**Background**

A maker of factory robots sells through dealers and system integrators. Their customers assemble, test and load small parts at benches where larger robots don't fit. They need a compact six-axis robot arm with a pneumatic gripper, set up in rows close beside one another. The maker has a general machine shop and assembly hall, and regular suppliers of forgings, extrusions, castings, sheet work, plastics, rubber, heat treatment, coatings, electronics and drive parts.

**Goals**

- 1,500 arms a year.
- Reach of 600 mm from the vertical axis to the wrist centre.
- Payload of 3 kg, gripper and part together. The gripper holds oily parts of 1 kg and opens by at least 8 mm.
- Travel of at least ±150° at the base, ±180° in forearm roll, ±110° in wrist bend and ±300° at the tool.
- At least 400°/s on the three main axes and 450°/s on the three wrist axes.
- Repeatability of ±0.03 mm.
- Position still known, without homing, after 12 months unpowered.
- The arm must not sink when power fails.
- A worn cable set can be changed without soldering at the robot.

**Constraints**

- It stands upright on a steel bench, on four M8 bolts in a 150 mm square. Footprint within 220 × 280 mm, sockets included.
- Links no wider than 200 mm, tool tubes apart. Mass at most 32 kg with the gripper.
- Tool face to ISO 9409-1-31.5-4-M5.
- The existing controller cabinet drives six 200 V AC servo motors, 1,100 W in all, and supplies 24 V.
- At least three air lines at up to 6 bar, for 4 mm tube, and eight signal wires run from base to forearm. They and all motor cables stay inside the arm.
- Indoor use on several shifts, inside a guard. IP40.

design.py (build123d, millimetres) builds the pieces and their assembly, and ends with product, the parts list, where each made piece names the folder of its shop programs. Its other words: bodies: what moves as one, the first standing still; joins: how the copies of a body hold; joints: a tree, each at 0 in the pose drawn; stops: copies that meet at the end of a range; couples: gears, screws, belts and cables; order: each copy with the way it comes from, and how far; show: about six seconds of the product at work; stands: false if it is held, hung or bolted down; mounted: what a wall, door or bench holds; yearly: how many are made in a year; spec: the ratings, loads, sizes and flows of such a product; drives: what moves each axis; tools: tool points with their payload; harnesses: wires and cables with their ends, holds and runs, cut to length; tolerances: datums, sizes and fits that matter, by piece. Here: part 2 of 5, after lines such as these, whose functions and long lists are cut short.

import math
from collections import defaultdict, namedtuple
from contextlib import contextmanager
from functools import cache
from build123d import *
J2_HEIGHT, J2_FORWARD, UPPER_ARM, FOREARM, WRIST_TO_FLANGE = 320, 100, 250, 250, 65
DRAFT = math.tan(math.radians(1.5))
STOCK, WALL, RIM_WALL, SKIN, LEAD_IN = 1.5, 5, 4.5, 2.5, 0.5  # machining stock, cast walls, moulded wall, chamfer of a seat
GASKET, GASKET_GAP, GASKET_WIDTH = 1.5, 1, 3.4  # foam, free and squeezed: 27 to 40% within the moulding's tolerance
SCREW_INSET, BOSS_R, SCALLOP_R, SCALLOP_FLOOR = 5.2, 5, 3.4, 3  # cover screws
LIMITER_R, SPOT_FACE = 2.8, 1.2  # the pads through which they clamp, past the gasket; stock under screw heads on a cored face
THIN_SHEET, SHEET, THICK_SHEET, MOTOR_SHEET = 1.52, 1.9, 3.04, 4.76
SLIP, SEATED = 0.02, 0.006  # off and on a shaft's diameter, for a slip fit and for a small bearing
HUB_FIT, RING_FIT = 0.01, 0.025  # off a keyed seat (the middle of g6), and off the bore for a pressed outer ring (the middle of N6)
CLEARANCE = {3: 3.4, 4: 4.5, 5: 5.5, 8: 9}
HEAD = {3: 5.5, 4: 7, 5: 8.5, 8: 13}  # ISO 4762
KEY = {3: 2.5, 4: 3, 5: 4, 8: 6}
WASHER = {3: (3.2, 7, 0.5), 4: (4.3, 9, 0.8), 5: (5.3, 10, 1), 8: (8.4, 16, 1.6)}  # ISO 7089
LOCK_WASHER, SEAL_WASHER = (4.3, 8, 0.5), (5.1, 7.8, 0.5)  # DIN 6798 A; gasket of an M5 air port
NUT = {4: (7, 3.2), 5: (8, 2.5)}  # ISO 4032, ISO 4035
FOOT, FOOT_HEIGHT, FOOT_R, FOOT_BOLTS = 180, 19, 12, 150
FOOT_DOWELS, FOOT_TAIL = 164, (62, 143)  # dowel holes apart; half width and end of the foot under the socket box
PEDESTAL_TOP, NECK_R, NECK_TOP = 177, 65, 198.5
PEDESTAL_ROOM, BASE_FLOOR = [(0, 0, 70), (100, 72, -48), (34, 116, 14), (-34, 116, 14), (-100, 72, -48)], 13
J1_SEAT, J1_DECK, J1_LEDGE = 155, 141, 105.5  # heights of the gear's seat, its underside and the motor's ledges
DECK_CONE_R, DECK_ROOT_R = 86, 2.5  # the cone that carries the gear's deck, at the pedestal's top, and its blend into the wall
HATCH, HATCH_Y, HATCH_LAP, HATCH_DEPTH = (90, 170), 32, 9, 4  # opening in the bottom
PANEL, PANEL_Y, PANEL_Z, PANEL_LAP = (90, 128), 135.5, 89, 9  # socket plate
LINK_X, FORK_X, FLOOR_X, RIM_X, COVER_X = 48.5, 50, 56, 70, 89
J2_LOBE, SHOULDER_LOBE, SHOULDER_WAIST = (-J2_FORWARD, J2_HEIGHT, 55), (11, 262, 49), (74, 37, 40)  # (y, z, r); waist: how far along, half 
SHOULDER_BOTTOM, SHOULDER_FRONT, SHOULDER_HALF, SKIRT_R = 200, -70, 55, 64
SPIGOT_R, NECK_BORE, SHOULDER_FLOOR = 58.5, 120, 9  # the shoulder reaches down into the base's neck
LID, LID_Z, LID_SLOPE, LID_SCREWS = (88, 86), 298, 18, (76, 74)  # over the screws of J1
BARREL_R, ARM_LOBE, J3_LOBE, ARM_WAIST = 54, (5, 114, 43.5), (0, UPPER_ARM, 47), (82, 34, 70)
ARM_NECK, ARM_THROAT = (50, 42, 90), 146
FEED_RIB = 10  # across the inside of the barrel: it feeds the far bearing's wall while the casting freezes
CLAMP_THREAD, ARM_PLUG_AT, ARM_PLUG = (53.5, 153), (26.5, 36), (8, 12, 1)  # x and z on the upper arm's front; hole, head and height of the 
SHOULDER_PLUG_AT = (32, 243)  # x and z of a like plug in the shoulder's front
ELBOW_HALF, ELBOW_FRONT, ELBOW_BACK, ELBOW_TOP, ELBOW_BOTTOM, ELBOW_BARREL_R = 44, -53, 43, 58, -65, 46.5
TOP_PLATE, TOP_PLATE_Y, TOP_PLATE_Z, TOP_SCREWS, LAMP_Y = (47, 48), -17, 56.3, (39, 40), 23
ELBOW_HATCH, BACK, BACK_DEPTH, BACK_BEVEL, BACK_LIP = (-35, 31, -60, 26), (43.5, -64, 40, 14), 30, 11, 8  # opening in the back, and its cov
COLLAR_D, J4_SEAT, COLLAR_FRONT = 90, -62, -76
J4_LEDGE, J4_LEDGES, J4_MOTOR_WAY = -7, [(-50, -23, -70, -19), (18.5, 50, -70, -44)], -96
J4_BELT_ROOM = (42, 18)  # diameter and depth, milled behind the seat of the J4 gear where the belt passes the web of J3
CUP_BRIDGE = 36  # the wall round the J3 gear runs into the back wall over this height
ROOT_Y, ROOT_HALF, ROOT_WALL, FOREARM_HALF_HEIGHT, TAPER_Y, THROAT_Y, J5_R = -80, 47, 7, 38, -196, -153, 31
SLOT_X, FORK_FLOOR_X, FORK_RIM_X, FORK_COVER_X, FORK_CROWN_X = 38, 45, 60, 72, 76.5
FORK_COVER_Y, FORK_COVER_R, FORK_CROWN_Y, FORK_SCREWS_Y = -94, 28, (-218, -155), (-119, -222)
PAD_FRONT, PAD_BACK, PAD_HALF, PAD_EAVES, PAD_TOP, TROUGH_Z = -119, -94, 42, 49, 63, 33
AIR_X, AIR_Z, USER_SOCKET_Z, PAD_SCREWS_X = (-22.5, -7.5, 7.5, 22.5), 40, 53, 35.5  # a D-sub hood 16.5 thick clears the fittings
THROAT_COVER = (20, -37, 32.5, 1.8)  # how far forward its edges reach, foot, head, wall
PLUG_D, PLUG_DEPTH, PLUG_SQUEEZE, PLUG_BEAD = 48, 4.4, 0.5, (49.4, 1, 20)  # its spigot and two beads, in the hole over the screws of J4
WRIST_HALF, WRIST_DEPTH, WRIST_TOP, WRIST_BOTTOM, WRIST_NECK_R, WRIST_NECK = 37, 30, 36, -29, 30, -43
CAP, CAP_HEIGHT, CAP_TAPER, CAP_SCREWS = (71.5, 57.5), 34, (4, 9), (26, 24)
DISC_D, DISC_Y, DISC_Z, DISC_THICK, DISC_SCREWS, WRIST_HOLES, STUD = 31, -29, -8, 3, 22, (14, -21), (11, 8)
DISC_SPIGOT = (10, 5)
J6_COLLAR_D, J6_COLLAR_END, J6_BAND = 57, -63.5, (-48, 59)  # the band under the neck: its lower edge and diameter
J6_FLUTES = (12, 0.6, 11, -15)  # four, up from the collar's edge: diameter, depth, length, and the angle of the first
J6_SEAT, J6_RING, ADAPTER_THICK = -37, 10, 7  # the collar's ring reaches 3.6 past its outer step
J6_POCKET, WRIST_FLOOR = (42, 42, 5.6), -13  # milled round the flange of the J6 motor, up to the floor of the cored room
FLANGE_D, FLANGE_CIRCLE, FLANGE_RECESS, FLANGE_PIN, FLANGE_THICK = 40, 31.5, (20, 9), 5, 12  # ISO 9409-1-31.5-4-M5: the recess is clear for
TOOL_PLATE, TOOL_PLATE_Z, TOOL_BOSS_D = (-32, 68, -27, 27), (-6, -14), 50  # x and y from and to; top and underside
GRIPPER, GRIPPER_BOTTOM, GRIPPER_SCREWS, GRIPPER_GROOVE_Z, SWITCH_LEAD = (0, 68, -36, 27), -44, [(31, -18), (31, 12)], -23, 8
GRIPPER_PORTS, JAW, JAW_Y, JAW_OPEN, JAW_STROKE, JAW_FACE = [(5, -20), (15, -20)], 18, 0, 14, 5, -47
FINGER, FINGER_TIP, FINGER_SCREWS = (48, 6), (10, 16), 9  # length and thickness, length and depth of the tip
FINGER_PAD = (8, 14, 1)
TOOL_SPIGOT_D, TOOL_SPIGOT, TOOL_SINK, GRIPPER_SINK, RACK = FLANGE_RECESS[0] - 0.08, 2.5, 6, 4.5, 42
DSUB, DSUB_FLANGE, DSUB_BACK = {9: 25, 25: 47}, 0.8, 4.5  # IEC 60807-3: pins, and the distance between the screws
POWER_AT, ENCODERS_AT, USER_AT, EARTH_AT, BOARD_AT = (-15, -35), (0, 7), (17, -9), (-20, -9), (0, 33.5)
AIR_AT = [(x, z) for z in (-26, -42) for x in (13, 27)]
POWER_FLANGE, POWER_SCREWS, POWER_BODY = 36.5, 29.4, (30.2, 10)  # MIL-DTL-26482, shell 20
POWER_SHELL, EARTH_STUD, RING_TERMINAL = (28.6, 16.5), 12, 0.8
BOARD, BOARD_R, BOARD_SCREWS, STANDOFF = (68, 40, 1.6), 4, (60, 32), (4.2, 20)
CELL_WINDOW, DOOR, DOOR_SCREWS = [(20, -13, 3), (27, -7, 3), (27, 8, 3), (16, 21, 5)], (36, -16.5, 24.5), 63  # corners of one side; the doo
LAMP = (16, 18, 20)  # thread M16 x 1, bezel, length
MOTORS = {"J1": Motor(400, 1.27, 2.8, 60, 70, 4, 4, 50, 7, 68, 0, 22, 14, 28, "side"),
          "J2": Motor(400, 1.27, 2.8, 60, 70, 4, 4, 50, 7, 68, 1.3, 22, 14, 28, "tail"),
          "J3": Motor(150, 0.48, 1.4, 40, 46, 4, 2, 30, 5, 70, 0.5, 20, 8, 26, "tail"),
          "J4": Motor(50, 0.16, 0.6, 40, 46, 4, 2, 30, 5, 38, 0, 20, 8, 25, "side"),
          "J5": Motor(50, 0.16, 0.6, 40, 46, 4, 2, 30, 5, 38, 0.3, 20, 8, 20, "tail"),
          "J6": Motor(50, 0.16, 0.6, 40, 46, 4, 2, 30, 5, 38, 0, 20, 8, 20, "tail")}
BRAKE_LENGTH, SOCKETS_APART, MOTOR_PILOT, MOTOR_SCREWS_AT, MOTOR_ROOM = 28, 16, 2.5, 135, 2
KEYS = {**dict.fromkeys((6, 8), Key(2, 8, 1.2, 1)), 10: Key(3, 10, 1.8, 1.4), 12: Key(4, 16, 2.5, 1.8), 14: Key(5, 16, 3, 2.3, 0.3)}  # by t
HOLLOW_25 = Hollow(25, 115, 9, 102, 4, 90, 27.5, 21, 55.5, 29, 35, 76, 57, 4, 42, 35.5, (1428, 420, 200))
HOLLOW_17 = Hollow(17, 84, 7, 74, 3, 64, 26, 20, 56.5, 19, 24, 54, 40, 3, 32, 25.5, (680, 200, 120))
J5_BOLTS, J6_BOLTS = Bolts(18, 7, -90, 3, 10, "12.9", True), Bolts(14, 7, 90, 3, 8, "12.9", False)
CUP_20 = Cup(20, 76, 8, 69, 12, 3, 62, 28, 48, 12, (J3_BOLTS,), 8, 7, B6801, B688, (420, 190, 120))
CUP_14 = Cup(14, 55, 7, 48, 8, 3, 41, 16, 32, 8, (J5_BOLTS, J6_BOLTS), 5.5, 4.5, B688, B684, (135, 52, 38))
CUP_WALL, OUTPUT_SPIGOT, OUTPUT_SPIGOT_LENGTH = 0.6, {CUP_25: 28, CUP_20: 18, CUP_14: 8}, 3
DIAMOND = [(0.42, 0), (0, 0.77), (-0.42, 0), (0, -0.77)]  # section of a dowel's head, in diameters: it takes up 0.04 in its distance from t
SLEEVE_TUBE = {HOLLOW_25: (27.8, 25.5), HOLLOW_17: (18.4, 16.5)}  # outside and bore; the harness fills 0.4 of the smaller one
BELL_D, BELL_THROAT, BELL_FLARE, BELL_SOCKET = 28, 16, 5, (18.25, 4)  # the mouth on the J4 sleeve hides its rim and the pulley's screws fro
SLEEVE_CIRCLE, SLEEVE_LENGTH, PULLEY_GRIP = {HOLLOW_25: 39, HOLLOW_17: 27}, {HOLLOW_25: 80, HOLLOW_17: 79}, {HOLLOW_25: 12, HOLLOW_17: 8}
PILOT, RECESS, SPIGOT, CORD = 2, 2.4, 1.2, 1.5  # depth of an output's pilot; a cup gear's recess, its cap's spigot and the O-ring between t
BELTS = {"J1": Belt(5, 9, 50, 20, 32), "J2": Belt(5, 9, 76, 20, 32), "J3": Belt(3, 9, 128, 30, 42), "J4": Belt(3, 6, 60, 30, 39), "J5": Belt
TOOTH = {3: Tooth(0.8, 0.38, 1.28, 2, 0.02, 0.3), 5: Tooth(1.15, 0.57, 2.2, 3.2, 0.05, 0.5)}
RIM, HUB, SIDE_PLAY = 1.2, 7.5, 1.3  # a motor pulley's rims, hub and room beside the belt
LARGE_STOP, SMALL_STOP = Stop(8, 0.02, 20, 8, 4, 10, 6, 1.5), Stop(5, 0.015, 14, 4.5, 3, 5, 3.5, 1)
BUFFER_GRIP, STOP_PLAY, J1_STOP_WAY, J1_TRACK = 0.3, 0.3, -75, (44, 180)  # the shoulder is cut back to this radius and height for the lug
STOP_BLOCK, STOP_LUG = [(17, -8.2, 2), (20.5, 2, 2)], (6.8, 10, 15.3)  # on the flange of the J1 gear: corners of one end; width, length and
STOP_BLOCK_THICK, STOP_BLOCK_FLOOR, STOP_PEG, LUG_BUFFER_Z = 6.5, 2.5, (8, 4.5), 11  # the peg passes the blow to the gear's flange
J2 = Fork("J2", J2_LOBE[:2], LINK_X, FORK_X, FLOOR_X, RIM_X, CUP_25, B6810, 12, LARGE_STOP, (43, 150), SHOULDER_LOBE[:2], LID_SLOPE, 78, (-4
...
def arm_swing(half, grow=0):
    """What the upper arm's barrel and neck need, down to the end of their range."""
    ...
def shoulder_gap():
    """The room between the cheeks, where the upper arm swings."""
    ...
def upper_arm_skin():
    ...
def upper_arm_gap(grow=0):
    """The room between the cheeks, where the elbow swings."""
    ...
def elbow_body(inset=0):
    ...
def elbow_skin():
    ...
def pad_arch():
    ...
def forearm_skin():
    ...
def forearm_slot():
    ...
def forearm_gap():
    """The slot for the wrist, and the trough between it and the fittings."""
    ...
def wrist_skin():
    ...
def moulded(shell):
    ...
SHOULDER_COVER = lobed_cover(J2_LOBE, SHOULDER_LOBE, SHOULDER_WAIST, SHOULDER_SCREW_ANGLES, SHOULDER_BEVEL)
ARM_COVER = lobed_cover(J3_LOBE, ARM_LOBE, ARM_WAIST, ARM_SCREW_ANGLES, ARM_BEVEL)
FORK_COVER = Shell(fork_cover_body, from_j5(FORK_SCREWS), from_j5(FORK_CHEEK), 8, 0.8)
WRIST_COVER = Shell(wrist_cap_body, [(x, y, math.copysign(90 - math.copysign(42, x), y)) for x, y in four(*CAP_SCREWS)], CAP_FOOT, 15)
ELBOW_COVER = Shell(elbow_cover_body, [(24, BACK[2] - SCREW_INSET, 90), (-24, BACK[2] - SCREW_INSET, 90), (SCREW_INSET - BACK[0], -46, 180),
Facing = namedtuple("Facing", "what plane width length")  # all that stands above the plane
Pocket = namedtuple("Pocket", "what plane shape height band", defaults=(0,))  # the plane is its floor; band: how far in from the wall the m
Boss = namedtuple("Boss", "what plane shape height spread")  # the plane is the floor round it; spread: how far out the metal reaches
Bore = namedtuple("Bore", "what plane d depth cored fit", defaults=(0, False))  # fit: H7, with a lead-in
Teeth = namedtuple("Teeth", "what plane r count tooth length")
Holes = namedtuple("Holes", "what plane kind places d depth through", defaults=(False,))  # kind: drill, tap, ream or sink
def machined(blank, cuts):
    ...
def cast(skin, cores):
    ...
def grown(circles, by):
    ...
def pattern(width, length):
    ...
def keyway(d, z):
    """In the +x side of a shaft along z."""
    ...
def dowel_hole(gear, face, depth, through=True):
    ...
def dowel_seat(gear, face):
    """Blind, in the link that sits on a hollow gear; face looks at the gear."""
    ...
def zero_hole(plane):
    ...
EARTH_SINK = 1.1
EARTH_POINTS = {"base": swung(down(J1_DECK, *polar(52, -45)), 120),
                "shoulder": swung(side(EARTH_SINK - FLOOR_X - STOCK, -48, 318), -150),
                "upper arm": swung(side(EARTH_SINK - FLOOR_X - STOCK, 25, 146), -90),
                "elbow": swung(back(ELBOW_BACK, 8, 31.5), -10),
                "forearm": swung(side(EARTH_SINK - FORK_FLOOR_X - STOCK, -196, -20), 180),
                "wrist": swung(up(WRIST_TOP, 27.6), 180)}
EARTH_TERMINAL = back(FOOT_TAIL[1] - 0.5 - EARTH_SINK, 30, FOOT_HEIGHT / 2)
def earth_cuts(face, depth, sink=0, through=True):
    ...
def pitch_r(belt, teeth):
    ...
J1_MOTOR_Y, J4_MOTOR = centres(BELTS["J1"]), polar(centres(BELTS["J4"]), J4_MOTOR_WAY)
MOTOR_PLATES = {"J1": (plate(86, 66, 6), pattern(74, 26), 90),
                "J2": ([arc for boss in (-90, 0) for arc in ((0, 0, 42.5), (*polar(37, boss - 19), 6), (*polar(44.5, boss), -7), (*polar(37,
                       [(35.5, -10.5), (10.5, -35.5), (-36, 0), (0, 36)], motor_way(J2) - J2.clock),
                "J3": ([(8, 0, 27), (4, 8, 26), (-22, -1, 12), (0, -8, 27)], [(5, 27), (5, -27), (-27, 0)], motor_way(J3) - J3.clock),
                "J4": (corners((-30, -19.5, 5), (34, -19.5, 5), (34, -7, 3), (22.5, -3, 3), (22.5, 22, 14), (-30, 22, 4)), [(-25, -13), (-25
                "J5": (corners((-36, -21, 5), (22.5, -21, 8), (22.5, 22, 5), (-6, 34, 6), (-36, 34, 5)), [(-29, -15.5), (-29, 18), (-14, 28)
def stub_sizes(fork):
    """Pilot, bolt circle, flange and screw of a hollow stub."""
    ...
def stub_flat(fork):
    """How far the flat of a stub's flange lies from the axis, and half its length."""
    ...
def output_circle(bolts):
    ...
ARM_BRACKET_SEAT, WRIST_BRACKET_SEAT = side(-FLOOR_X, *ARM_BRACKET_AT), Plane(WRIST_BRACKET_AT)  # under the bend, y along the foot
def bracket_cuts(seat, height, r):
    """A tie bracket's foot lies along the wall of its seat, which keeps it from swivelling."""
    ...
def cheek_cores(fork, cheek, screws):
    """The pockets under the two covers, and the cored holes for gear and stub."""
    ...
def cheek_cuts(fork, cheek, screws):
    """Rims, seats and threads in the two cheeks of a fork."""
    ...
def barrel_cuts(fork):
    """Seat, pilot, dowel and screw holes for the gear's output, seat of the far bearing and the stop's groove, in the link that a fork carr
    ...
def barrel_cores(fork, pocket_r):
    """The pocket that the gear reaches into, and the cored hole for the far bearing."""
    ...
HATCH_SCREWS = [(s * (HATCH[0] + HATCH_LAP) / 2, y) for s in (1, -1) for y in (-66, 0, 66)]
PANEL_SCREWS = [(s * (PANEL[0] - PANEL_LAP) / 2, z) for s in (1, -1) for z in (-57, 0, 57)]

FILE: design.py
BRACKET_SCREWS = [(x, -49.5) for x in (-13, 13)]  # under the deck


@cache
def base_cores():
    ceiling, gear = PEDESTAL_TOP - 9, HOLLOW_25
    with BuildPart() as room:
        add(slab(PEDESTAL_ROOM, [(BASE_FLOOR, 0), (ceiling, (ceiling - FOOT_HEIGHT) * DRAFT)], low=3, high=4))
        add(turned([(0, J1_DECK), (gear.outside / 2 + 2, J1_DECK), (DECK_CONE_R, PEDESTAL_TOP), (0, PEDESTAL_TOP)]), mode=Mode.SUBTRACT)
        fillet(room.edges(Select.NEW), DECK_ROOT_R)
        add([prism(oblong(*sorted((s * 31.5, s * 80)), J1_MOTOR_Y - 21, J1_MOTOR_Y + 21, 4), J1_LEDGE - STOCK, J1_LEDGE + 8) for s in (1, -1)], mode=Mode.SUBTRACT)
    return [room.part,
            prism(plate(*HATCH, 12), -16, BASE_FLOOR + 4, up(0, 0, HATCH_Y)),
            prism(plate(PANEL[0] - 2 * PANEL_LAP, PANEL[1] - 2 * PANEL_LAP, 6), -16, 22, back(PANEL_Y, 0, PANEL_Z)),
            turned([(0, J1_DECK - 5), (gear.body / 2 - STOCK, J1_DECK - 5), (gear.body / 2 - STOCK, J1_SEAT + STOCK), (NECK_BORE / 2 - STOCK, J1_SEAT + STOCK), (NECK_BORE / 2 - STOCK, NECK_TOP + 16), (0, NECK_TOP + 16)])]


def base_cuts():
    gear, bolts = HOLLOW_25, pattern(FOOT_BOLTS, FOOT_BOLTS)
    hatch, panel, ledge = down(HATCH_DEPTH, 0, HATCH_Y), back(PANEL_Y, 0, PANEL_Z), down(J1_LEDGE, 0, J1_MOTOR_Y)
    return [Facing("sole", down(0, 0, (FOOT_TAIL[1] - FOOT / 2) / 2), FOOT + 4, FOOT / 2 + FOOT_TAIL[1] + 4),
            Pocket("bottom plate seat", hatch, grown(plate(*HATCH, 4), HATCH_LAP + 0.5), HATCH_DEPTH, 14),
            Holes("bottom plate screws", hatch, "tap", HATCH_SCREWS, 3, 6),
            Holes("dowel holes", down(0), "ream", bolt_circle(FOOT_DOWELS, 2), 6, 10),
            Holes("foot bolts", down(0), "drill", bolts, CLEARANCE[8], FOOT_HEIGHT, True),
            Pocket("motor plate seat", ledge, plate(HATCH[0] - 2, 64, 10), STOCK, 13),
            Holes("motor plate screws", ledge, "tap", MOTOR_PLATES["J1"][1], 4, 8, True),
            Holes("cable bracket screws", down(J1_DECK), "tap", BRACKET_SCREWS, 4, 8),
            Facing("neck", up(NECK_TOP), 2 * NECK_R + 6, 2 * NECK_R + 6),
            Bore("gear flange recess", up(NECK_TOP), NECK_BORE, NECK_TOP - J1_SEAT, gear.body - 4),
            Bore("gear seat", up(J1_SEAT), gear.body, J1_SEAT - J1_DECK, gear.body - 4, True),
            Holes("gear screws", up(J1_SEAT), "tap", bolt_circle(gear.circle, 12), gear.screw, 9.6),
            zero_hole(back(NECK_R + 2.3, 0, NECK_TOP - 7.5)),
            *earth_cuts(EARTH_POINTS["base"], 8, through=False), *earth_cuts(EARTH_TERMINAL, 9, EARTH_SINK + 0.5, False),
            Pocket("socket plate seat", panel, grown(plate(*PANEL, 6), 1), 6, 12),
            Holes("socket plate screws", panel, "tap", PANEL_SCREWS, 3, 12)]


def make_base():
    return machined(cast(base_skin(), base_cores()), base_cuts())


J1_FACE, J1_STOP = J1_SEAT + HOLLOW_25.face, polar(HOLLOW_25.circle / 2, J1_STOP_WAY)
J1_PIN_END = J1_SEAT + HOLLOW_25.flange + STOP_BLOCK_THICK + 0.5


@cache
def shoulder_cores():
    floor, y, z = J1_FACE + SHOULDER_FLOOR + SPOT_FACE, *SHOULDER_LOBE[:2]
    nose, low, tail = SHOULDER_FRONT + WALL, SHOULDER_BOTTOM + WALL + 2, LID[1] / 2 - 2
    with BuildPart() as room:
        add(prism(corners((nose, low, 5), (4, low, 5), (tail, z, 5), (tail, under_lid(tail, WALL), 5), (nose, under_lid(nose, WALL), 5)), 0.5 - FORK_X, FORK_X - 0.5, Plane.YZ, edge=3))
        add(rod(SHOULDER_LOBE[2] - RIM_WALL, -FORK_X, FORK_X, Plane.YZ, (y, z)))
        add(turned([(0, floor), (SPIGOT_R - WALL - 4, floor), (SPIGOT_R - WALL, floor + 4), (SPIGOT_R - WALL, low - 2), (SKIRT_R - WALL - 1, low + 5), (SKIRT_R - WALL - 7, z), (0, z)]))
        add(prism(plate(2 * SHOULDER_HALF - 4, 200, 1), 0, J2_HEIGHT), mode=Mode.INTERSECT)
        add(prism([(y, z, 41), (-36, z + 3, 13)], -RIM_X, 8 - FORK_X, Plane.YZ))  # window for the motor's tail and the cables
        add(prism(plate(200, 200, 1), -WALL, 60, LID_PLANE), mode=Mode.SUBTRACT)
        add(arm_swing(RIM_X + 1, WALL), mode=Mode.SUBTRACT)
        add(rod(LARGE_STOP.d + 2, floor - 1, J1_PIN_END + LARGE_STOP.seat + LARGE_STOP.reach + 6, at=J1_STOP), mode=Mode.SUBTRACT)  # boss of the stop pin
    return [shoulder_gap(), room.part, *cheek_cores(J2, SHOULDER_CHEEK, SHOULDER_SCREWS),
            prism(plate(70, 74, 22), -WALL - 3, 3, LID_PLANE),
            rod(HOLLOW_25.bore / 2 - STOCK - 1, J1_FACE - 20, floor + 1)]


def output_cuts(gear, face, wall):
    """Where a link sits on the output of a hollow gear; face looks at the gear."""
    return [Bore("output pilot", face.offset(PILOT), gear.output, PILOT, 0, True),
            Bore("relief for the input shaft", face, gear.shaft + 11, 1.5),
            Bore("sleeve seat", face, SLEEVE_TUBE[gear][0] + 0.15, wall + SPOT_FACE),
            dowel_seat(gear, face),
            Holes("output screws", face, "drill", bolt_circle(gear.out_circle, 12), CLEARANCE[gear.out_screw], wall + SPOT_FACE, True),
            Holes("sleeve screws", face.offset(-1.5), "tap", bolt_circle(SLEEVE_CIRCLE[gear], 2), 3, wall - 0.5, True)]


@cache
def front_of(skin, x, z):
    """The plane that touches the front of a casting."""
    point, normal = min(skin().find_intersection_points(Axis((x, 0, z), (0, 1, 0))), key=lambda found: found[0].Y)
    return Plane(point, z_dir=normal)


def shoulder_cuts():
    floor, (hub, track) = up(J1_FACE + SHOULDER_FLOOR + SPOT_FACE), J1_TRACK
    return [*cheek_cuts(J2, SHOULDER_CHEEK, SHOULDER_SCREWS),
            Facing("spigot", down(J1_FACE - PILOT), 2 * SPIGOT_R + 4, 2 * SPIGOT_R + 4),
            *output_cuts(HOLLOW_25, down(J1_FACE), SHOULDER_FLOOR),
            Bore("seat of the output screws", floor, HOLLOW_25.out_circle + HEAD[4] + 1.5, SPOT_FACE, HOLLOW_25.bore - 1),
            Boss("track of the stop lug", down(track), [(0, 0, hub)], track - J1_FACE + PILOT, SPIGOT_R + 1 - hub),
            Holes("stop pin", flipped(up(track)), "ream", [(J1_STOP[0], -J1_STOP[1])], LARGE_STOP.d, J1_PIN_END + LARGE_STOP.seat + LARGE_STOP.reach - track),
            zero_hole(back(SKIRT_R, 0, SHOULDER_BOTTOM + 4.5)), zero_hole(front(-J2_FORWARD - J2_LOBE[2] - 0.5, -FORK_X - 4, J2_HEIGHT)),
            *earth_cuts(EARTH_POINTS["shoulder"], 6.4, EARTH_SINK),
            Holes("sight hole for the harness", front_of(shoulder_skin, *SHOULDER_PLUG_AT), "drill", [(0, 0)], ARM_PLUG[0], WALL + 1, True),
            Holes("lid screws", LID_PLANE, "tap", pattern(*LID_SCREWS), 3, WALL + 1, True)]


def make_shoulder():
    return machined(cast(shoulder_skin(), shoulder_cores()), shoulder_cuts())


@cache
def upper_arm_cores():
    ledge = prism(oblong(ARM_LEDGE[0], BARREL_R, ARM_LEDGE[1], ARM_THROAT, 3), -RIM_X, WALL - LINK_X, Plane.YZ)
    with BuildPart() as room:
        add(drafted(ARM_TRUNK, LINK_X - WALL, edge=3, inset=WALL - 0.5))
        add(rod(ARM_LOBE[2] - WALL - 1, -FORK_X, FORK_X, Plane.YZ, ARM_LOBE[:2]))
        add([upper_arm_gap(RIM_WALL), ledge, rod(FEED_RIB, -RIM_X, RIM_X, Plane.YZ, (0, WALL - BARREL_R))], mode=Mode.SUBTRACT)
        add([rod(BARREL_R + 1, J2.web - 1, RIM_X, Plane.YZ), rod(BARREL_R + 1, -RIM_X, 10 - LINK_X, Plane.YZ)], mode=Mode.SUBTRACT)
    return [upper_arm_gap(), room.part, *cheek_cores(J3, ARM_CHEEK, ARM_SCREWS), *barrel_cores(J2, BARREL_R - WALL),
            rod(ARM_LOBE[2] - WALL - 0.5, -FLOOR_X - 2, 10 - FORK_X, Plane.YZ, ARM_LOBE[:2]) - upper_arm_gap(RIM_WALL) - ledge]  # window for the motor's tail and the cables


def upper_arm_cuts():
    return [*cheek_cuts(J3, ARM_CHEEK, ARM_SCREWS), *barrel_cuts(J2), *bracket_cuts(ARM_BRACKET_SEAT, STOCK, 3),
            *[Holes("thread for a cable clamp", front_of(upper_arm_skin, s * CLAMP_THREAD[0], CLAMP_THREAD[1]).offset(0.2), "tap", [(0, 0)], 4, 7) for s in (1, -1)],
            Holes("sight hole for the gear's seal", front_of(upper_arm_skin, *ARM_PLUG_AT), "drill", [(0, 0)], ARM_PLUG[0], 15, True),
            zero_hole(front(-BARREL_R - 0.8, 4.5 - LINK_X)), zero_hole(back(J3_LOBE[2] + 0.5, -FORK_X - 4, UPPER_ARM)),
            *earth_cuts(EARTH_POINTS["upper arm"], 6.4, EARTH_SINK)]


def make_upper_arm():
    return machined(cast(upper_arm_skin(), upper_arm_cores()), upper_arm_cuts())


@cache
def elbow_cores():
    wall, pocket_r, (left, right, low, high) = WALL - 1, CUP_20.body / 2 + 1.5, ELBOW_HATCH
    cup = rod(pocket_r + wall, J3.web - 1, RIM_X, Plane.YZ)
    with BuildPart() as room:
        add(elbow_body(wall))
        add(prism(oblong(ELBOW_FRONT + 9, ELBOW_BACK - 6, -80, 80, 1), -60, 60, Plane.YZ), mode=Mode.INTERSECT)
        fillet(room.faces().sort_by(Axis.Y)[0].edges() + room.faces().sort_by(Axis.Y)[-1].edges(), 1.6)
        add([cup, rod(ELBOW_BARREL_R - 1, -RIM_X, 9.5 - LINK_X, Plane.YZ)], mode=Mode.SUBTRACT)
        add(prism(oblong(0, ELBOW_BACK, -CUP_BRIDGE / 2, CUP_BRIDGE / 2, 1), right, RIM_X, Plane.YZ), mode=Mode.SUBTRACT)
        add(prism(plate(TOP_PLATE[0] + 4, 120, 1), TOP_PLATE_Z - WALL, ELBOW_TOP), mode=Mode.SUBTRACT)
        add([prism(oblong(*ledge, 3), -STOCK, 8, front(J4_LEDGE)) for ledge in J4_LEDGES], mode=Mode.SUBTRACT)
    return [room.part, *barrel_cores(J3, pocket_r),
            rod(HOLLOW_17.body / 2 - STOCK, -12, 18, front(ELBOW_FRONT)),
            prism(oblong(left, right, low, high, 5), -18, 10, front(ELBOW_BACK)) - cup,
            prism(plate(TOP_SCREWS[0] - 9, TOP_SCREWS[1] - 4, 6), -10, 16, up(TOP_PLATE_Z, 0, TOP_PLATE_Y))]


def elbow_cuts():
    gear, face, top, rear = HOLLOW_17, front(ELBOW_FRONT), up(TOP_PLATE_Z, 0, TOP_PLATE_Y), back(ELBOW_BACK)
    (left, right, low, _), seat = ELBOW_HATCH, gear.depth + J4_SEAT - ELBOW_FRONT + 1
    return [*barrel_cuts(J3),
            zero_hole(back(ELBOW_BACK, 3 - LINK_X)), zero_hole(down(ELBOW_BOTTOM - ELBOW_HALF * DRAFT, 0, ELBOW_FRONT + 4.5)),
            *earth_cuts(EARTH_POINTS["elbow"], 6),
            Facing("front", front(ELBOW_FRONT, 0, -5), 2 * LINK_X + 2, 126),
            Bore("gear seat", face, gear.body, seat, 0, True),
            Bore("room for the belt", face.offset(-seat), *J4_BELT_ROOM, J4_BELT_ROOM[0] - 4),
            Holes("gear screws", face, "tap", bolt_circle(gear.circle, 12, 15), gear.screw, 9, True),
            Facing("back", back(ELBOW_BACK, 0, -5), 2 * LINK_X + 2, 126),
            Holes("cover screws", rear, "tap", [screw[:2] for screw in ELBOW_COVER.screws], 3, 6, True),
            *[Pocket("motor plate seat", back(J4_LEDGE), oblong(-min(x1 + 4, right - 0.2), -max(x0 - 4, left + 0.2), low + 0.2, z1 + 4, 5.7), STOCK) for x0, x1, _, z1 in J4_LEDGES],
            Holes("motor plate screws", back(J4_LEDGE, *J4_MOTOR), "tap", [(-x, z) for x, z in MOTOR_PLATES["J4"][1]], 4, 8, True),
            Pocket("top plate seat", top, grown(plate(*TOP_PLATE, 3), 0.5), 2, 10),
            Holes("notch for lifting it", top.offset(2), "sink", [(0, -TOP_PLATE[1] / 2)], 5, 2),
            Holes("top plate screws", top, "tap", pattern(*TOP_SCREWS), 3, 5, True),
            Holes("lamp seat", up(ELBOW_TOP + 1, 0, LAMP_Y), "sink", [(0, 0)], 20, ELBOW_TOP + 1 - TOP_PLATE_Z),
            Holes("lamp", up(TOP_PLATE_Z, 0, LAMP_Y), "tap", [(0, 0)], LAMP[0], WALL, True)]


def make_elbow():
    return machined(cast(elbow_skin(), elbow_cores()), elbow_cuts())


J4_FACE = J4_SEAT - HOLLOW_17.face


@cache
def forearm_cores():
    wall, root = WALL - 1, J4_FACE - ROOT_WALL - SPOT_FACE
    window = [(29.5, TROUGH_Z + 1, 2), (29.5, PAD_EAVES + 2, 4), (15, PAD_TOP - 4.5, 8)]
    with BuildPart() as room:
        add(prism(oblong(THROAT_Y - 20, root, wall - FOREARM_HALF_HEIGHT - 0.5, TROUGH_Z - wall, 5), -SLOT_X, SLOT_X, Plane.YZ, edge=3))
        add(prism(forearm_slot(), -50, 50, inset=-wall), mode=Mode.SUBTRACT)
        add(prism(oblong(PAD_FRONT + wall, root - 0.5, 0, FOREARM_HALF_HEIGHT - 3, 5), 1 - SLOT_X, SLOT_X - 1, Plane.YZ, edge=3))
        add(prism(oblong(PAD_FRONT + 1, root - 8, 20, TROUGH_Z + 8, 2), -29, 29, Plane.YZ))
        add(prism(corners(*window, *[(-x, z, r) for x, z, r in window[::-1]]), PAD_FRONT - PAD_BACK + wall, 14, front(PAD_FRONT)))
    return [forearm_gap(), room.part, *cheek_cores(J5, FORK_CHEEK, FORK_SCREWS),
            prism(oblong(THROAT_Y + wall - 0.5, FORK_COVER_Y - 7, -27.5, 26.5, 11), -FORK_RIM_X + 6, 6 - SLOT_X, Plane.YZ),  # window for the motor's tail and the cables
            rod(PLUG_D / 2 - STOCK, -8, 16, front(THROAT_Y))]


def forearm_cuts():
    return [*cheek_cuts(J5, FORK_CHEEK, FORK_SCREWS),
            zero_hole(down(-FOREARM_HALF_HEIGHT - 1.9, 0, ROOT_Y - 8)), zero_hole(down(-J5_R - 0.8, -SLOT_X - 4, -FOREARM)),
            *earth_cuts(EARTH_POINTS["forearm"], 7.4, EARTH_SINK),
            Facing("root", back(ROOT_Y), 2 * ROOT_HALF + 10, 2 * FOREARM_HALF_HEIGHT + 4),
            *output_cuts(HOLLOW_17, back(J4_FACE), ROOT_WALL),
            Pocket("face of the pad", up(TROUGH_Z, 0, PAD_FRONT - 7), plate(2 * PAD_HALF + 8, 14, 6), PAD_TOP - TROUGH_Z + 2),
            Holes("throat cover seat", front(THROAT_Y - 10), "sink", [(0, 0)], PLUG_D, 14.5),
            Holes("seat of the output screws", front(J4_FACE - ROOT_WALL - 2), "sink", [(0, 0)], PLUG_D - 1, 2),
            Holes("fitting plate screws", front(PAD_FRONT, 0, AIR_Z), "tap", bolt_circle(2 * PAD_SCREWS_X, 2), 3, 8)]


def make_forearm():
    return machined(cast(forearm_skin(), forearm_cores()), forearm_cuts())

J6_MOTOR_Z = J6_SEAT + CUP_14.flange + ADAPTER_THICK


@cache
def wrist_cores():
    motor, (x, y, z) = J6_POCKET[0] - 2 * SPOT_FACE, WRIST_LEDGE
    ledge = prism(oblong(-WRIST_HALF, x, y, WRIST_DEPTH, 2), z, WRIST_TOP + 16)
    return [prism(plate(motor, motor, 7), WRIST_NECK - 16, 0),
            prism(corners((10 - WRIST_HALF, -24, 9), (J5.web - 1, -24, 9), (J5.web - 1, 24, 9), (10 - WRIST_HALF, 24, 9)), WRIST_FLOOR, WRIST_TOP + 16) - ledge,
            prism(oblong(WALL - WRIST_HALF, 0, -16, y, 3), 29, WRIST_TOP + 16),
            *barrel_cores(J5, CUP_14.body / 2 + 1.5)]


def wrist_cuts():
    gear, disc = CUP_14, front(DISC_Y, 0, DISC_Z)
    return [*barrel_cuts(J5), *bracket_cuts(WRIST_BRACKET_SEAT, WRIST_TOP - WRIST_BRACKET_AT[2], 1.7),
            Facing("top", up(WRIST_TOP), 2 * WRIST_HALF + 4, 2 * WRIST_DEPTH + 6),
            Holes("cap screws", up(WRIST_TOP), "tap", four(*CAP_SCREWS), 3, 6),
            Facing("neck", down(WRIST_NECK), 2 * WRIST_NECK_R + 4, 2 * WRIST_NECK_R + 4),
            Bore("J6 seat", down(WRIST_NECK), gear.outside, J6_MOTOR_Z - WRIST_NECK, 36, True),
            Holes("J6 screws", down(J6_MOTOR_Z), "tap", bolt_circle(gear.circle, 4), gear.screw, 6.8),
            Pocket("room for the motor's flange", down(WRIST_FLOOR + 0.5), plate(*J6_POCKET), WRIST_FLOOR + 0.5 - J6_MOTOR_Z, 3),
            zero_hole(back(WRIST_DEPTH - 1.2, 7 - WRIST_HALF)),
            *earth_cuts(EARTH_POINTS["wrist"], 8, through=False),
            Bore("disc seat", disc.offset(2), DISC_D + 0.6, 2),
            Holes("service hole", disc, "drill", [(0, 0)], DISC_SPIGOT[0], 7, True),
            Holes("disc screws", disc, "tap", bolt_circle(DISC_SCREWS, 2), 3, 6, True),
            Holes("holes for a tube clamp", front(-WRIST_DEPTH - 0.5, 0, WRIST_HOLES[1]), "tap", bolt_circle(2 * WRIST_HOLES[0], 2), 3, 5)]


def make_wrist():
    return machined(cast(wrist_skin(), wrist_cores()), wrist_cuts())


# ---------------------------------------------------------------- covers and gaskets
def make_shoulder_cover():
    return moulded(SHOULDER_COVER)


def make_arm_cover():
    return moulded(ARM_COVER)


def make_fork_cover():
    return moulded(FORK_COVER)


def make_wrist_cap():
    return moulded(WRIST_COVER)


def make_elbow_cover():
    return moulded(ELBOW_COVER)


def throat_face(behind):
    """The round of the forearm's throat, widened by so much."""
    return prism(about((0, -THROAT_Y), forearm_slot()), -PLUG_D, PLUG_D, flipped(Plane.XZ), -behind)


def make_throat_cover():
    reach, low, high, wall = THROAT_COVER
    with BuildPart() as spigot:
        Cylinder(PLUG_BEAD[0] / 2, PLUG_D / 2)
        Box(PLUG_BEAD[2], 2 * PLUG_D, PLUG_D, mode=Mode.INTERSECT)
        add(throat_face(PLUG_DEPTH), mode=Mode.SUBTRACT)
        Cylinder((PLUG_D + PLUG_SQUEEZE) / 2, PLUG_D / 2)
        Cone(PLUG_D / 2 - 0.7, PLUG_D / 2 - 0.7 - PLUG_D / 2 * DRAFT, PLUG_D / 2, mode=Mode.SUBTRACT)
        add(throat_face(PLUG_DEPTH + PLUG_BEAD[1]), mode=Mode.INTERSECT)
    with BuildPart() as cover:
        add(prism(oblong(-SLOT_X, SLOT_X, low, high, 1), -wall, reach))
        add(throat_face(0), mode=Mode.INTERSECT)
        add(spigot.part)
        add(throat_face(-wall), mode=Mode.SUBTRACT)
    return cover.part


def make_gasket(cover):
    with BuildPart() as gasket:
        with BuildSketch():
            add(Face(outline(cover.rim, 0.3), [outline(cover.rim, 0.3 + GASKET_WIDTH)]))
            with Locations([screw[:2] for screw in cover.screws]):
                Circle(SCREW_INSET - 0.4)
                Circle(LIMITER_R + 0.1, mode=Mode.SUBTRACT)
            add(Face(outline(cover.rim, 0.3)), mode=Mode.INTERSECT)
        extrude(amount=GASKET)
    return gasket.part


def make_stop_buffer(stop):
    with BuildPart() as buffer:
        with BuildSketch():
            Circle((stop.buffer + BUFFER_GRIP) / 2)
        extrude(amount=stop.high)
    return buffer.part


def make_finger_pad():
    with BuildPart() as pad:
        with BuildSketch():
            RectangleRounded(*FINGER_PAD[:2], 1)
        extrude(amount=FINGER_PAD[2])
    return pad.part


# ---------------------------------------------------------------- sheet metal
Flat = namedtuple("Flat", "thickness rim windows holes tapped", defaults=((),))  # holes and tapped: (x, y, d)
Strip = namedtuple("Strip", "width path holes")  # path: the corners (y, z) of its middle; holes: (leg, along it, x, d)


def sized(places, d):
    return [(x, y, d) for x, y in places]


def about(centre, places):
    return [(centre[0] + u, centre[1] + v, *rest) for u, v, *rest in places]


def flat(sheet):
    with BuildPart() as piece:
        with BuildSketch():
            add(Face(outline(sheet.rim), [outline(window) for window in sheet.windows]))
            for x, y, d in [*sheet.holes, *sheet.tapped]:
                with Locations((x, y)):
                    Circle(d / 2, mode=Mode.SUBTRACT)
        extrude(amount=sheet.thickness)
    return piece.part


def bent(strip):
    with BuildPart() as piece:
        with BuildSketch(Plane.YZ):
            with BuildLine():
                FilletPolyline(*strip.path, radius=1.5 * SHEET)
            trace(line_width=SHEET)
        extrude(amount=strip.width / 2, both=True)
        for leg, along, x, d in strip.holes:
            start, end = (Vector(x, *corner) for corner in strip.path[leg:leg + 2])
            way = (end - start).normalized()
            with Locations(Plane(start + way * along, z_dir=way.cross(Vector(1, 0, 0)))):
                Cylinder(d / 2, 2 * SHEET, mode=Mode.SUBTRACT)
    return piece.part


def dsub_window(pins):
    return plate(DSUB[pins] - 5.6, 10.8, 2)


def motor_plate(joint):
    motor, (rim, slots, way) = MOTORS[joint], MOTOR_PLATES[joint]
    slot = sized(bolt_circle(SLOT_TRAVEL, 2, way), CLEARANCE[4] / 2)
    return Flat(MOTOR_SHEET, rim, [about(at, slot) for at in slots], [(0, 0, motor.pilot + 0.2)], sized(bolt_circle(motor.circle, motor.screws, MOTOR_SCREWS_AT), motor.screw))


BOTTOM_PLATE = Flat(THIN_SHEET, grown(plate(*HATCH, 4), HATCH_LAP), [], sized(HATCH_SCREWS, CLEARANCE[3]))
SHOULDER_LID = Flat(SHEET, plate(*LID, 6), [], sized(pattern(*LID_SCREWS), CLEARANCE[3]))
ELBOW_PLATE = Flat(SHEET, plate(*TOP_PLATE, 3), [], sized(pattern(*TOP_SCREWS), CLEARANCE[3]))
BATTERY_DOOR = Flat(THIN_SHEET, oblong(-DOOR[0], *DOOR, 4), [], sized(bolt_circle(DOOR_SCREWS, 2), CLEARANCE[3]))
SOCKET_PLATE = Flat(THICK_SHEET, plate(*PANEL, 6),
                    [about(ENCODERS_AT, dsub_window(25)), about(USER_AT, dsub_window(9)), about(BOARD_AT, corners(*CELL_WINDOW, *[(-x, z, r) for x, z, r in CELL_WINDOW[::-1]]))],
                    [*sized(PANEL_SCREWS, CLEARANCE[3]), (*POWER_AT, POWER_BODY[0] + 0.5), *sized(AIR_AT, 5.2), (*EARTH_AT, 4), *sized(about(BOARD_AT, pattern(*BOARD_SCREWS)), STANDOFF[0])],
                    [*sized(about(ENCODERS_AT, bolt_circle(DSUB[25], 2)) + about(USER_AT, bolt_circle(DSUB[9], 2)) + about(POWER_AT, pattern(POWER_SCREWS, POWER_SCREWS)), 3),
                     *sized(about(BOARD_AT, bolt_circle(DOOR_SCREWS, 2)), 3)])
FITTING_PLATE = Flat(THICK_SHEET, [(PAD_HALF - 6, TROUGH_Z + 4.5, 4), *grown(pad_arch()[1:-1], -2), (6 - PAD_HALF, TROUGH_Z + 4.5, 4)], [about((0, USER_SOCKET_Z), dsub_window(9))],
                     [*[(x, AIR_Z, 5.2) for x in AIR_X], *sized(about((0, AIR_Z), bolt_circle(2 * PAD_SCREWS_X, 2)), CLEARANCE[3])],
                     sized(about((0, USER_SOCKET_Z), bolt_circle(DSUB[9], 2)), 3))
BASE_BRACKET = Strip(36, [(-4, -SHEET / 2), (11, -SHEET / 2), (11, -90), (-39, -90), (-39, -108)],
                     [(leg, along, x, d) for x, _ in BRACKET_SCREWS for leg, along, d in ((0, 4, CLEARANCE[4]), (2, 11, 6))] + [(3, 11, x, 4.5) for x in (-7, 7)])
TIE_BRACKET = Strip(BRACKET_WIDTH, [(-BRACKET_FOOT, SHEET / 2), (0, SHEET / 2), (0, BRACKET_LEG)], [(0, BRACKET_FOOT - BRACKET_SCREW, 0, CLEARANCE[3]), (1, BRACKET_EYE, 0, 4)])
ELBOW_BRACKET = Strip(BRACKET_WIDTH, [(-30, SHEET / 2), (17, SHEET / 2), (17, 22)], [(0, 5, 0, CLEARANCE[4]), (0, 30, 0, CLEARANCE[4]), (1, 9, 0, 4), (1, 16, 0, 4)])


def make_motor_plate(joint):
    return flat(motor_plate(joint))


def make_bottom_plate():
    return flat(BOTTOM_PLATE)


def make_socket_plate():
    return flat(SOCKET_PLATE)


def make_battery_door():
    return flat(BATTERY_DOOR)


def make_shoulder_lid():
    return flat(SHOULDER_LID)


def make_elbow_plate():
    return flat(ELBOW_PLATE)


def make_fitting_plate():
    return flat(FITTING_PLATE)


def make_base_bracket():
    return bent(BASE_BRACKET)


def make_elbow_bracket():
    return bent(ELBOW_BRACKET)


def make_tie_bracket():
    return bent(TIE_BRACKET)


# ---------------------------------------------------------------- turned pieces
Round = namedtuple("Round", "outside inside cuts mouth flare", defaults=((), (), LEAD_IN, 0))  # outside, inside: heights and diameters in turn, from below; flare: radius of the upper mouth


def contour(steps, outward, end=LEAD_IN):
    """The points (r, z) of a stepped shaft (outward 1) or bore (-1), each edge that stands out chamfered."""
    heights, radii, points = steps[::2], [d / 2 for d in steps[1::2]], []
    for k, r in enumerate(radii):
        for z, beside, way in ((heights[k], k - 1, 1), (heights[k + 1], k + 1, -1)):
            rise = outward * (r - radii[beside]) if 0 <= beside < len(radii) else None
            size = round(min(end if rise is None else min(LEAD_IN, 0.4 * rise), 0.3 * (heights[k + 1] - heights[k])), 1)
            points += [(r - outward * size, z), (r, z + way * size)][::way] if size > 0 else [(r, z)]
    return points


def half_section(piece):
    bore = contour(piece.inside, -1, piece.mouth) if piece.inside else [(0, piece.outside[0]), (0, piece.outside[-1])]
    if piece.flare:
        r, top = piece.inside[-2] / 2, piece.inside[-1]
        bore[-2:] = [(r, top - piece.flare), (r + piece.flare, top)]
    return contour(piece.outside, 1, min(LEAD_IN, piece.mouth)), bore


def revolved(profile):
    with BuildPart() as piece:
        with BuildSketch(Plane.XZ):
            Polygon(*profile, align=None)
        revolve(axis=Axis.Z)
    return piece.part


def lathed(piece):
    outside, inside = half_section(piece)
    return machined(revolved(outside + inside[::-1]), piece.cuts)


def ring_split(bearing):
    """Where a bearing's inner ring ends and its seals begin."""
    return bearing.bore + 0.32 * (bearing.outside - bearing.bore)


def wave_top(gear):
    return gear.flange - RECESS - 0.2


def front_seat(gear):
    return wave_top(gear) + RING_CLEAR


def cup_floor(gear):
    return gear.disc - gear.reach + 1


def pulley_width(belt):
    return belt.width + SIDE_PLAY + 2 * RIM


def gear_holes(gear, z, depth, places=None):
    return Holes("gear screws", up(z), "drill", places or bolt_circle(gear.circle, getattr(gear, "screws", 12)), CLEARANCE[gear.screw], depth, True)


def gear_cap(gear):
    seat = gear.front
    return Round((-SPIGOT, gear.body - SLIP, 0, gear.outside, CAP_RIM, seat.outside + 10, CAP_BOSS),
                 (-SPIGOT, seat.outside + SLIP / 2, front_seat(gear) - gear.flange + seat.width + SHIM + SHAFT_PLAY, seat.outside - 3, CAP_BOSS), [gear_holes(gear, CAP_RIM, CAP_RIM)])


SHAFT_SEATS = (0, 2, 4, 5)  # the ground steps of an input shaft: rear bearing, wave generator, front bearing, pulley


def input_shaft(fork):
    gear, half = fork.gear, pulley_width(BELTS[fork.name]) / 2
    d, floor, belt = gear.front.bore, cup_floor(gear), fork.belt_x - fork.floor
    rear_collar, front_collar = (math.floor(2 * ring_split(bearing)) / 2 for bearing in (gear.rear, gear.front))
    keyways = [keyway(d, (floor + 1 + wave_top(gear)) / 2), keyway(d - 2, belt - 0.3)]  # for the wave generator and the pulley
    return Round((floor - gear.rear.width, gear.rear.bore + SEATED, floor, rear_collar, floor + 1, d - HUB_FIT, wave_top(gear), front_collar,
                  front_seat(gear), d + SEATED, belt - half, d - 2 - HUB_FIT, belt + half), cuts=keyways)


def stub(fork):
    (pilot, circle, flange, screw), shoulder = stub_sizes(fork), fork.link - fork.floor
    tip, journal, (land, half) = shoulder - fork.far.width, fork.far.bore - SLIP, stub_flat(fork)
    return Round((tip, journal, shoulder + END_PLAY, pilot - SLIP, 0, flange, STUB_FLANGE), (tip, fork.far.bore - 2 * STUB_WALL, STUB_FLANGE),
                 [Holes("stub screws", up(STUB_FLANGE), "drill", bolt_circle(circle, 4, 45), CLEARANCE[screw], STUB_FLANGE, True),
                  Pocket("flat", up(-0.3), oblong(land, land + 18, -half - 7, half + 7, 6.5), STUB_FLANGE + 0.3)], 1.5)


def hollow_pulley(gear, belt):
    tooth, grip = TOOTH[belt.pitch], PULLEY_GRIP[gear]
    r = round(pitch_r(belt, belt.driven) - tooth.land, 2)
    return Round((-grip, 2 * r, 0, round(2 * (r - tooth.depth) - 0.2, 1), PILOT), (-grip, gear.bore, 0, gear.hub + SLIP, PILOT),
                 [Holes("pulley screws", down(-grip), "drill", bolt_circle(gear.hub_circle, 6), CLEARANCE[3], grip, True),
                  Teeth("HTD grooves", flipped(up(-grip)), r, belt.driven, tooth, grip)], 0.3)


def cable_sleeve(gear):
    length, circle, (outside, bore) = SLEEVE_LENGTH[gear], SLEEVE_CIRCLE[gear], SLEEVE_TUBE[gear]
    return Round((-length, outside, 0, circle + 7, STUB_FLANGE), (-length, bore, STUB_FLANGE),
                 [Holes("sleeve screws", up(STUB_FLANGE), "drill", bolt_circle(circle, 2), CLEARANCE[3], STUB_FLANGE, True)], 0.3)


def stop_pin(stop):
    return Round((-stop.reach, stop.d + stop.tight, stop.seat), cuts=[Holes("pulling thread", up(stop.seat), "tap", [(0, 0)], stop.thread, stop.thread + 1)])


BELL_LENGTH = BELL_SOCKET[1] + 1 + BELL_FLARE
BELL_MOUTH = Round((0, BELL_D, BELL_LENGTH), (0, *BELL_SOCKET, BELL_THROAT, BELL_LENGTH), flare=BELL_FLARE)
J6_THROUGH, J6_BENCH = bolt_circle(CUP_14.circle, 4), bolt_circle(CUP_14.circle, 2, MOTOR_SCREWS_AT)  # screws into the wrist, and those that hold gear and adapter together
J4_COLLAR = Round((J4_SEAT - ELBOW_FRONT, COLLAR_D, J4_SEAT - COLLAR_FRONT), (J4_SEAT - ELBOW_FRONT, HOLLOW_17.body + 0.1, 0, HOLLOW_17.outside + 1, J4_SEAT - COLLAR_FRONT),
                  [gear_holes(HOLLOW_17, 0, ELBOW_FRONT - J4_SEAT)])
J6_COLLAR = Round((J6_COLLAR_END - J6_SEAT, J6_COLLAR_D, J6_BAND[0] - J6_SEAT, J6_BAND[1], WRIST_NECK - J6_SEAT - 0.4, CUP_14.outside - 0.2, 0),
                  (J6_COLLAR_END - J6_SEAT, J6_COLLAR_D - 3, -J6_RING, CUP_14.body + 0.1, 0),
                  [Holes("gear screws", down(-J6_RING), "drill", [(-x, y) for x, y in J6_THROUGH + J6_BENCH], CLEARANCE[CUP_14.screw], J6_RING, True),
                   *[Bore("flute", down(J6_COLLAR_END - J6_SEAT, *at), J6_FLUTES[0], J6_FLUTES[2])
                     for at in bolt_circle(J6_COLLAR_D + J6_FLUTES[0] - 2 * J6_FLUTES[1], 4, J6_FLUTES[3])]], 0.3)
MOTOR_ADAPTER = Round((-SPIGOT, CUP_14.body - SLIP, 0, CUP_14.outside - 0.2, ADAPTER_THICK),
                      (-SPIGOT, MOTORS["J6"].pilot + SLIP, ADAPTER_THICK),
                      [gear_holes(CUP_14, ADAPTER_THICK, ADAPTER_THICK, J6_THROUGH),
                       Holes("bench screws", up(ADAPTER_THICK), "tap", J6_BENCH, 3, ADAPTER_THICK, True),
                       Holes("motor screws", up(ADAPTER_THICK), "tap", bolt_circle(MOTORS["J6"].circle, 2, -MOTOR_SCREWS_AT), 4, ADAPTER_THICK, True)])
TOOL_SCREWS, TOOL_PIN = bolt_circle(FLANGE_CIRCLE, 4, 45), bolt_circle(FLANGE_CIRCLE, 1)
TOOL_FLANGE = Round((0, FLANGE_D, FLANGE_THICK + PILOT), (0, FLANGE_RECESS[0], FLANGE_RECESS[1], OUTPUT_SPIGOT[CUP_14] + 0.3, FLANGE_THICK, CUP_14.output + SLIP, FLANGE_THICK + PILOT),
                    [Holes("output screws", down(FLANGE_RECESS[1]), "drill", output_circle(J6_BOLTS), CLEARANCE[J6_BOLTS.d], FLANGE_THICK - FLANGE_RECESS[1], True),
                     Holes("tool screws", down(0), "tap", TOOL_SCREWS, 5, FLANGE_THICK + PILOT, True),
                     Holes("tool pin", flipped(up(0)), "ream", TOOL_PIN, FLANGE_PIN, 6),
                     dowel_hole(CUP_14, up(FLANGE_THICK), 4.5, False)])


def make_gear_cap(gear):
    return lathed(gear_cap(gear))


def make_input_shaft(fork):
    return lathed(input_shaft(fork))


def make_stub(fork):
    return lathed(stub(fork))


def make_hollow_pulley(gear, belt):
    return lathed(hollow_pulley(gear, belt))


def make_cable_sleeve(gear):
    return lathed(cable_sleeve(gear))


def make_bell_mouth():
    outside, inside = half_section(BELL_MOUTH)
    with BuildPart() as bell:
        with BuildSketch(Plane.XZ):
            with BuildLine():
                Polyline(*inside[-2::-1], *outside, inside[-1])
                RadiusArc(*inside[-2:], BELL_FLARE)
            make_face()
        revolve(axis=Axis.Z)
    return bell.part


def make_stop_pin(stop):
    return lathed(stop_pin(stop))


def make_j4_collar():
    return lathed(J4_COLLAR)


def make_j6_collar():
    return lathed(J6_COLLAR)


def make_motor_adapter():
    return lathed(MOTOR_ADAPTER)


def make_tool_flange():
    return lathed(TOOL_FLANGE)


WRIST_DISC = Round((-DISC_SPIGOT[1], DISC_SPIGOT[0] - 0.2, 0, DISC_D, DISC_THICK),
                   cuts=[Holes("stud screw", up(DISC_THICK), "tap", [(0, 0)], 5, DISC_THICK + DISC_SPIGOT[1], True),
                         Holes("disc screws", up(DISC_THICK), "drill", bolt_circle(DISC_SCREWS, 2), CLEARANCE[3], DISC_THICK, True)])
WRIST_STUD = Round((0, *STUD), (0, CLEARANCE[5], STUD[1]))


def make_wrist_disc():
    return lathed(WRIST_DISC)


def make_wrist_stud():
    return lathed(WRIST_STUD)


# ---------------------------------------------------------------- milled pieces: the stop of J1, and the tool
STOP_BLOCK_RIM = corners((0, -4, 30), *STOP_BLOCK, (0, 7.5, 30), *[(-x, y, r) for x, y, r in STOP_BLOCK[::-1]])
STOP_BLOCK_LUG = about((0, 1), plate(*STOP_LUG[:2], 0.5))
STOP_BLOCK_SCREWS = about((0, -HOLLOW_25.circle / 2), bolt_circle(HOLLOW_25.circle, 12, 75)[:2])
STOP_BLOCK_PEG = [(0, 0, STOP_PEG[0] / 2 - 0.04)]
LUG_POCKETS = [Holes("buffer pocket", side(s * STOP_LUG[0] / 2, 0, LUG_BUFFER_Z), "sink", [(0, 0)], SMALL_STOP.buffer, SMALL_STOP.high - SMALL_STOP.proud) for s in (1, -1)]
STOP_BLOCK_CUTS = [Holes("gear screws", up(STOP_BLOCK_THICK), "drill", STOP_BLOCK_SCREWS, CLEARANCE[4], STOP_BLOCK_THICK, True),
                   Holes("their heads", up(STOP_BLOCK_THICK), "sink", STOP_BLOCK_SCREWS, HEAD[4] + 0.6, STOP_BLOCK_THICK - STOP_BLOCK_FLOOR)]


def make_stop_block():
    with BuildPart() as blank:
        for shape, height in ((STOP_BLOCK_RIM, STOP_BLOCK_THICK), (STOP_BLOCK_LUG, STOP_LUG[2])):
            with BuildSketch():
                add(Face(outline(shape)))
            extrude(amount=height)
        with BuildSketch():
            Circle(STOP_BLOCK_PEG[0][2])
        extrude(amount=-STOP_PEG[1])
        chamfer(blank.edges().sort_by(Axis.Z)[0], LEAD_IN)
    return machined(blank.part, STOP_BLOCK_CUTS + LUG_POCKETS)


TOOL_PLATE_RIM = oblong(*TOOL_PLATE, 8)
TOOL_PLATE_CUTS = [Holes("flange screws", up(0), "drill", TOOL_SCREWS, CLEARANCE[5], -TOOL_PLATE_Z[1], True),
                   Holes("dowel", up(0), "ream", TOOL_PIN, FLANGE_PIN, 5),
                   Holes("gripper screws", up(TOOL_PLATE_Z[0]), "drill", GRIPPER_SCREWS, CLEARANCE[4], TOOL_PLATE_Z[0] - TOOL_PLATE_Z[1], True),
                   Holes("gripper screw heads", up(TOOL_PLATE_Z[0]), "sink", GRIPPER_SCREWS, HEAD[4] + 1, GRIPPER_SINK),
                   Holes("flange screw heads", down(TOOL_PLATE_Z[1]), "sink", TOOL_SCREWS, HEAD[5] + 1, TOOL_SINK),
                   Holes("thread for a lead clamp", front(TOOL_PLATE[2], 3, sum(TOOL_PLATE_Z) / 2), "tap", [(0, 0)], 3, 5)]
FINGER_RIM = oblong(-JAW / 2, JAW / 2, -JAW / 2, FINGER[0] - JAW / 2, 1)
FINGER_CUTS = [Holes("jaw screws", down(-FINGER[1]), "drill", bolt_circle(FINGER_SCREWS, 2, 90), CLEARANCE[4], FINGER[1], True)]


def make_gripper_plate():
    top, bottom = TOOL_PLATE_Z
    with BuildPart() as blank:
        with BuildSketch(up(bottom)):
            add(Face(outline(TOOL_PLATE_RIM)))
        extrude(amount=top - bottom)
        with BuildSketch(up(top)):
            Circle(TOOL_BOSS_D / 2)
        extrude(amount=-top)
        with BuildSketch():
            Circle(TOOL_SPIGOT_D / 2)
        extrude(amount=TOOL_SPIGOT)
        chamfer(blank.edges().sort_by(Axis.Z)[-1], LEAD_IN)
    return machined(blank.part, TOOL_PLATE_CUTS)


def make_finger():
    (length, thick), (tip, drop) = FINGER, FINGER_TIP
    with BuildPart() as blank:
        with BuildSketch():
            add(Face(outline(FINGER_RIM)))
        extrude(amount=-drop)
        with Locations((0, length - JAW / 2 - tip, -thick)):
            Box(2 * JAW, length, drop, align=(Align.CENTER, Align.MAX, Align.MAX), mode=Mode.SUBTRACT)
    return machined(blank.part, FINGER_CUTS)


# ---------------------------------------------------------------- bought parts
def ring(inner, outer, start, end):
    return revolved([(inner / 2, start), (outer / 2, start), (outer / 2, end), (inner / 2, end)])


def hexagon(across, start, end):
    return Solid.extrude(Face(Wire.make_polygon([(*polar(across / math.sqrt(3), 60 * k), start) for k in range(6)])), (0, 0, end - start))


def shank(d, length):
    return [(0, -length), (0.38 * d, -length), (d / 2, 0.12 * d - length), (d / 2, 0)]


def make_cap_screw(d, length):
    with BuildPart() as screw:
        add(revolved([*shank(d, length), (HEAD[d] / 2, 0), (HEAD[d] / 2, 0.9 * d), (HEAD[d] / 2 - 0.1 * d, d), (0, d)]))
        add(hexagon(KEY[d], 0.45 * d, d), mode=Mode.SUBTRACT)
    return screw.part


def make_button_screw(d, length):
    rim, height = 0.95 * d, 0.55 * d
    with BuildPart() as screw:
        with BuildSketch(Plane.XZ):
            with BuildLine():
                Polyline((0.42 * d, height), (0, height), *shank(d, length), (rim, 0), (rim, 0.15 * height))
                RadiusArc((0.42 * d, height), (rim, 0.15 * height), 1.1 * d)
            make_face()
        revolve(axis=Axis.Z)
        add(hexagon(KEY[d] - 0.5, 0.35 * height, height), mode=Mode.SUBTRACT)
    return screw.part


def make_set_screw(d, length):
    with BuildPart() as screw:
        add(revolved([*shank(d, length), (0, 0)]))
        add(hexagon(d / 2, -0.4 * length, 0), mode=Mode.SUBTRACT)
    return screw.part


def make_jack_screw():
    with BuildPart() as screw:
        add([revolved([*shank(3, 4), (0, 0)]), hexagon(4.75, 0, 5)])
        add(rod(1.4, 1, 5), mode=Mode.SUBTRACT)
    return screw.part


def make_nut(d):
    with BuildPart() as nut:
        add(hexagon(NUT[d][0], 0, NUT[d][1]))
        Hole(d / 2)
    return nut.part


def make_washer(d):
    bore, outside, thickness = WASHER[d]
    return ring(bore, outside, 0, thickness)


def make_earth_lock_washer():
    bore, outside, thickness = LOCK_WASHER
    with BuildPart() as washer:
        add(ring(bore, outside, 0, thickness))
        with PolarLocations(outside / 2, 11):
            Box(2, 0.6, 4 * thickness, mode=Mode.SUBTRACT)
    return washer.part


def make_earth_stud():
    return revolved([(0, 0), (2, 0), (2, EARTH_STUD - 0.5), (1.5, EARTH_STUD), (0, EARTH_STUD)])


def make_sealing_washer():
    return ring(*SEAL_WASHER[:2], 0, SEAL_WASHER[2])


def make_wave_washer(outside):
    """As fitted, its crests 0.1 into the ring and the stub that it presses on."""
    waves, strip, turns = WAVE_WASHERS[outside]
    middle, steps = (END_PLAY - turns * strip) / 2, [360 * k / (8 * waves) for k in range(8 * waves)]
    rims = [Edge.make_spline([Vector(*polar(d / 2, angle), middle + polar(middle + 0.1, waves * angle)[0]) for angle in steps], periodic=True) for d in (outside - 2.8, outside - 0.2)]
    return Solid.extrude(Face.make_surface_from_curves(*rims), (0, 0, turns * strip))  # nested turns are drawn as one


def make_shim(outside):
    return ring(outside - 3, outside - 0.2, 0, SHIM)


def make_key(key):
    with BuildPart() as bar:
        with BuildSketch():
            SlotOverall(key.length, key.width)
        extrude(amount=key.width)
        chamfer(bar.faces().sort_by(Axis.Z)[0].edges() + bar.faces().sort_by(Axis.Z)[-1].edges(), key.chamfer)
    return bar.part


def hub_keyway(bore):
    key = KEYS[bore]
    return block(0, bore / 2 + key.hub, -key.width / 2, key.width / 2, -30, 30)

def make_output_dowel(dowel):
    """Its head is relieved along x, toward the spigot, so that the two don't fight."""
    half = dowel.length / 2
    with BuildPart() as pin:
        add(lathed(Round((0, dowel.d + HUB_FIT, half, dowel.d - SLIP, dowel.length), mouth=dowel.d / 10)))
        with BuildSketch(up(half)):
            Circle(dowel.d)
            Polygon(*[(x * dowel.d, y * dowel.d) for x, y in DIAMOND], align=None, mode=Mode.SUBTRACT)
        extrude(amount=half, mode=Mode.SUBTRACT)
    return pin.part


def make_board_standoff():
    return ring(3, STANDOFF[0], 0, STANDOFF[1])


def make_tool_dowel():
    return lathed(Round((0, FLANGE_PIN, 10)))


def make_o_ring(gear):
    with BuildPart() as seal:
        Torus((gear.body - CORD) / 2, CORD / 2)
    return seal.part


def make_inner_ring(bearing):
    return ring(bearing.bore, ring_split(bearing), 0, bearing.width)


def make_outer_ring(bearing):
    with BuildPart() as race:
        add(ring(ring_split(bearing) + 0.06, bearing.outside, 0, bearing.width))
        chamfer(race.edges().filter_by(GeomType.CIRCLE).group_by(SortBy.RADIUS)[-1], 0.3)
    return race.part


# Servo motors: the flange's face on z = 0, the shaft up
def motor_body(motor, start, end):
    with BuildPart() as body:
        with BuildSketch(up(start)):
            Rectangle(motor.frame, motor.frame)
            Rectangle(*[motor.circle - HEAD[motor.screw] - 1] * 2, rotation=45, mode=Mode.INTERSECT)
        extrude(amount=end - start)
    return body.part


def encoder_start(motor):
    return -motor.stack - BRAKE_LENGTH * bool(motor.brake)


def motor_sockets(motor):
    """The face of the encoder's cap that carries the power socket (-x) and the encoder's (+x)."""
    start = encoder_start(motor)
    return down(start - motor.encoder) if motor.sockets == "tail" else back(motor.frame / 2, 0, start - motor.encoder / 2)
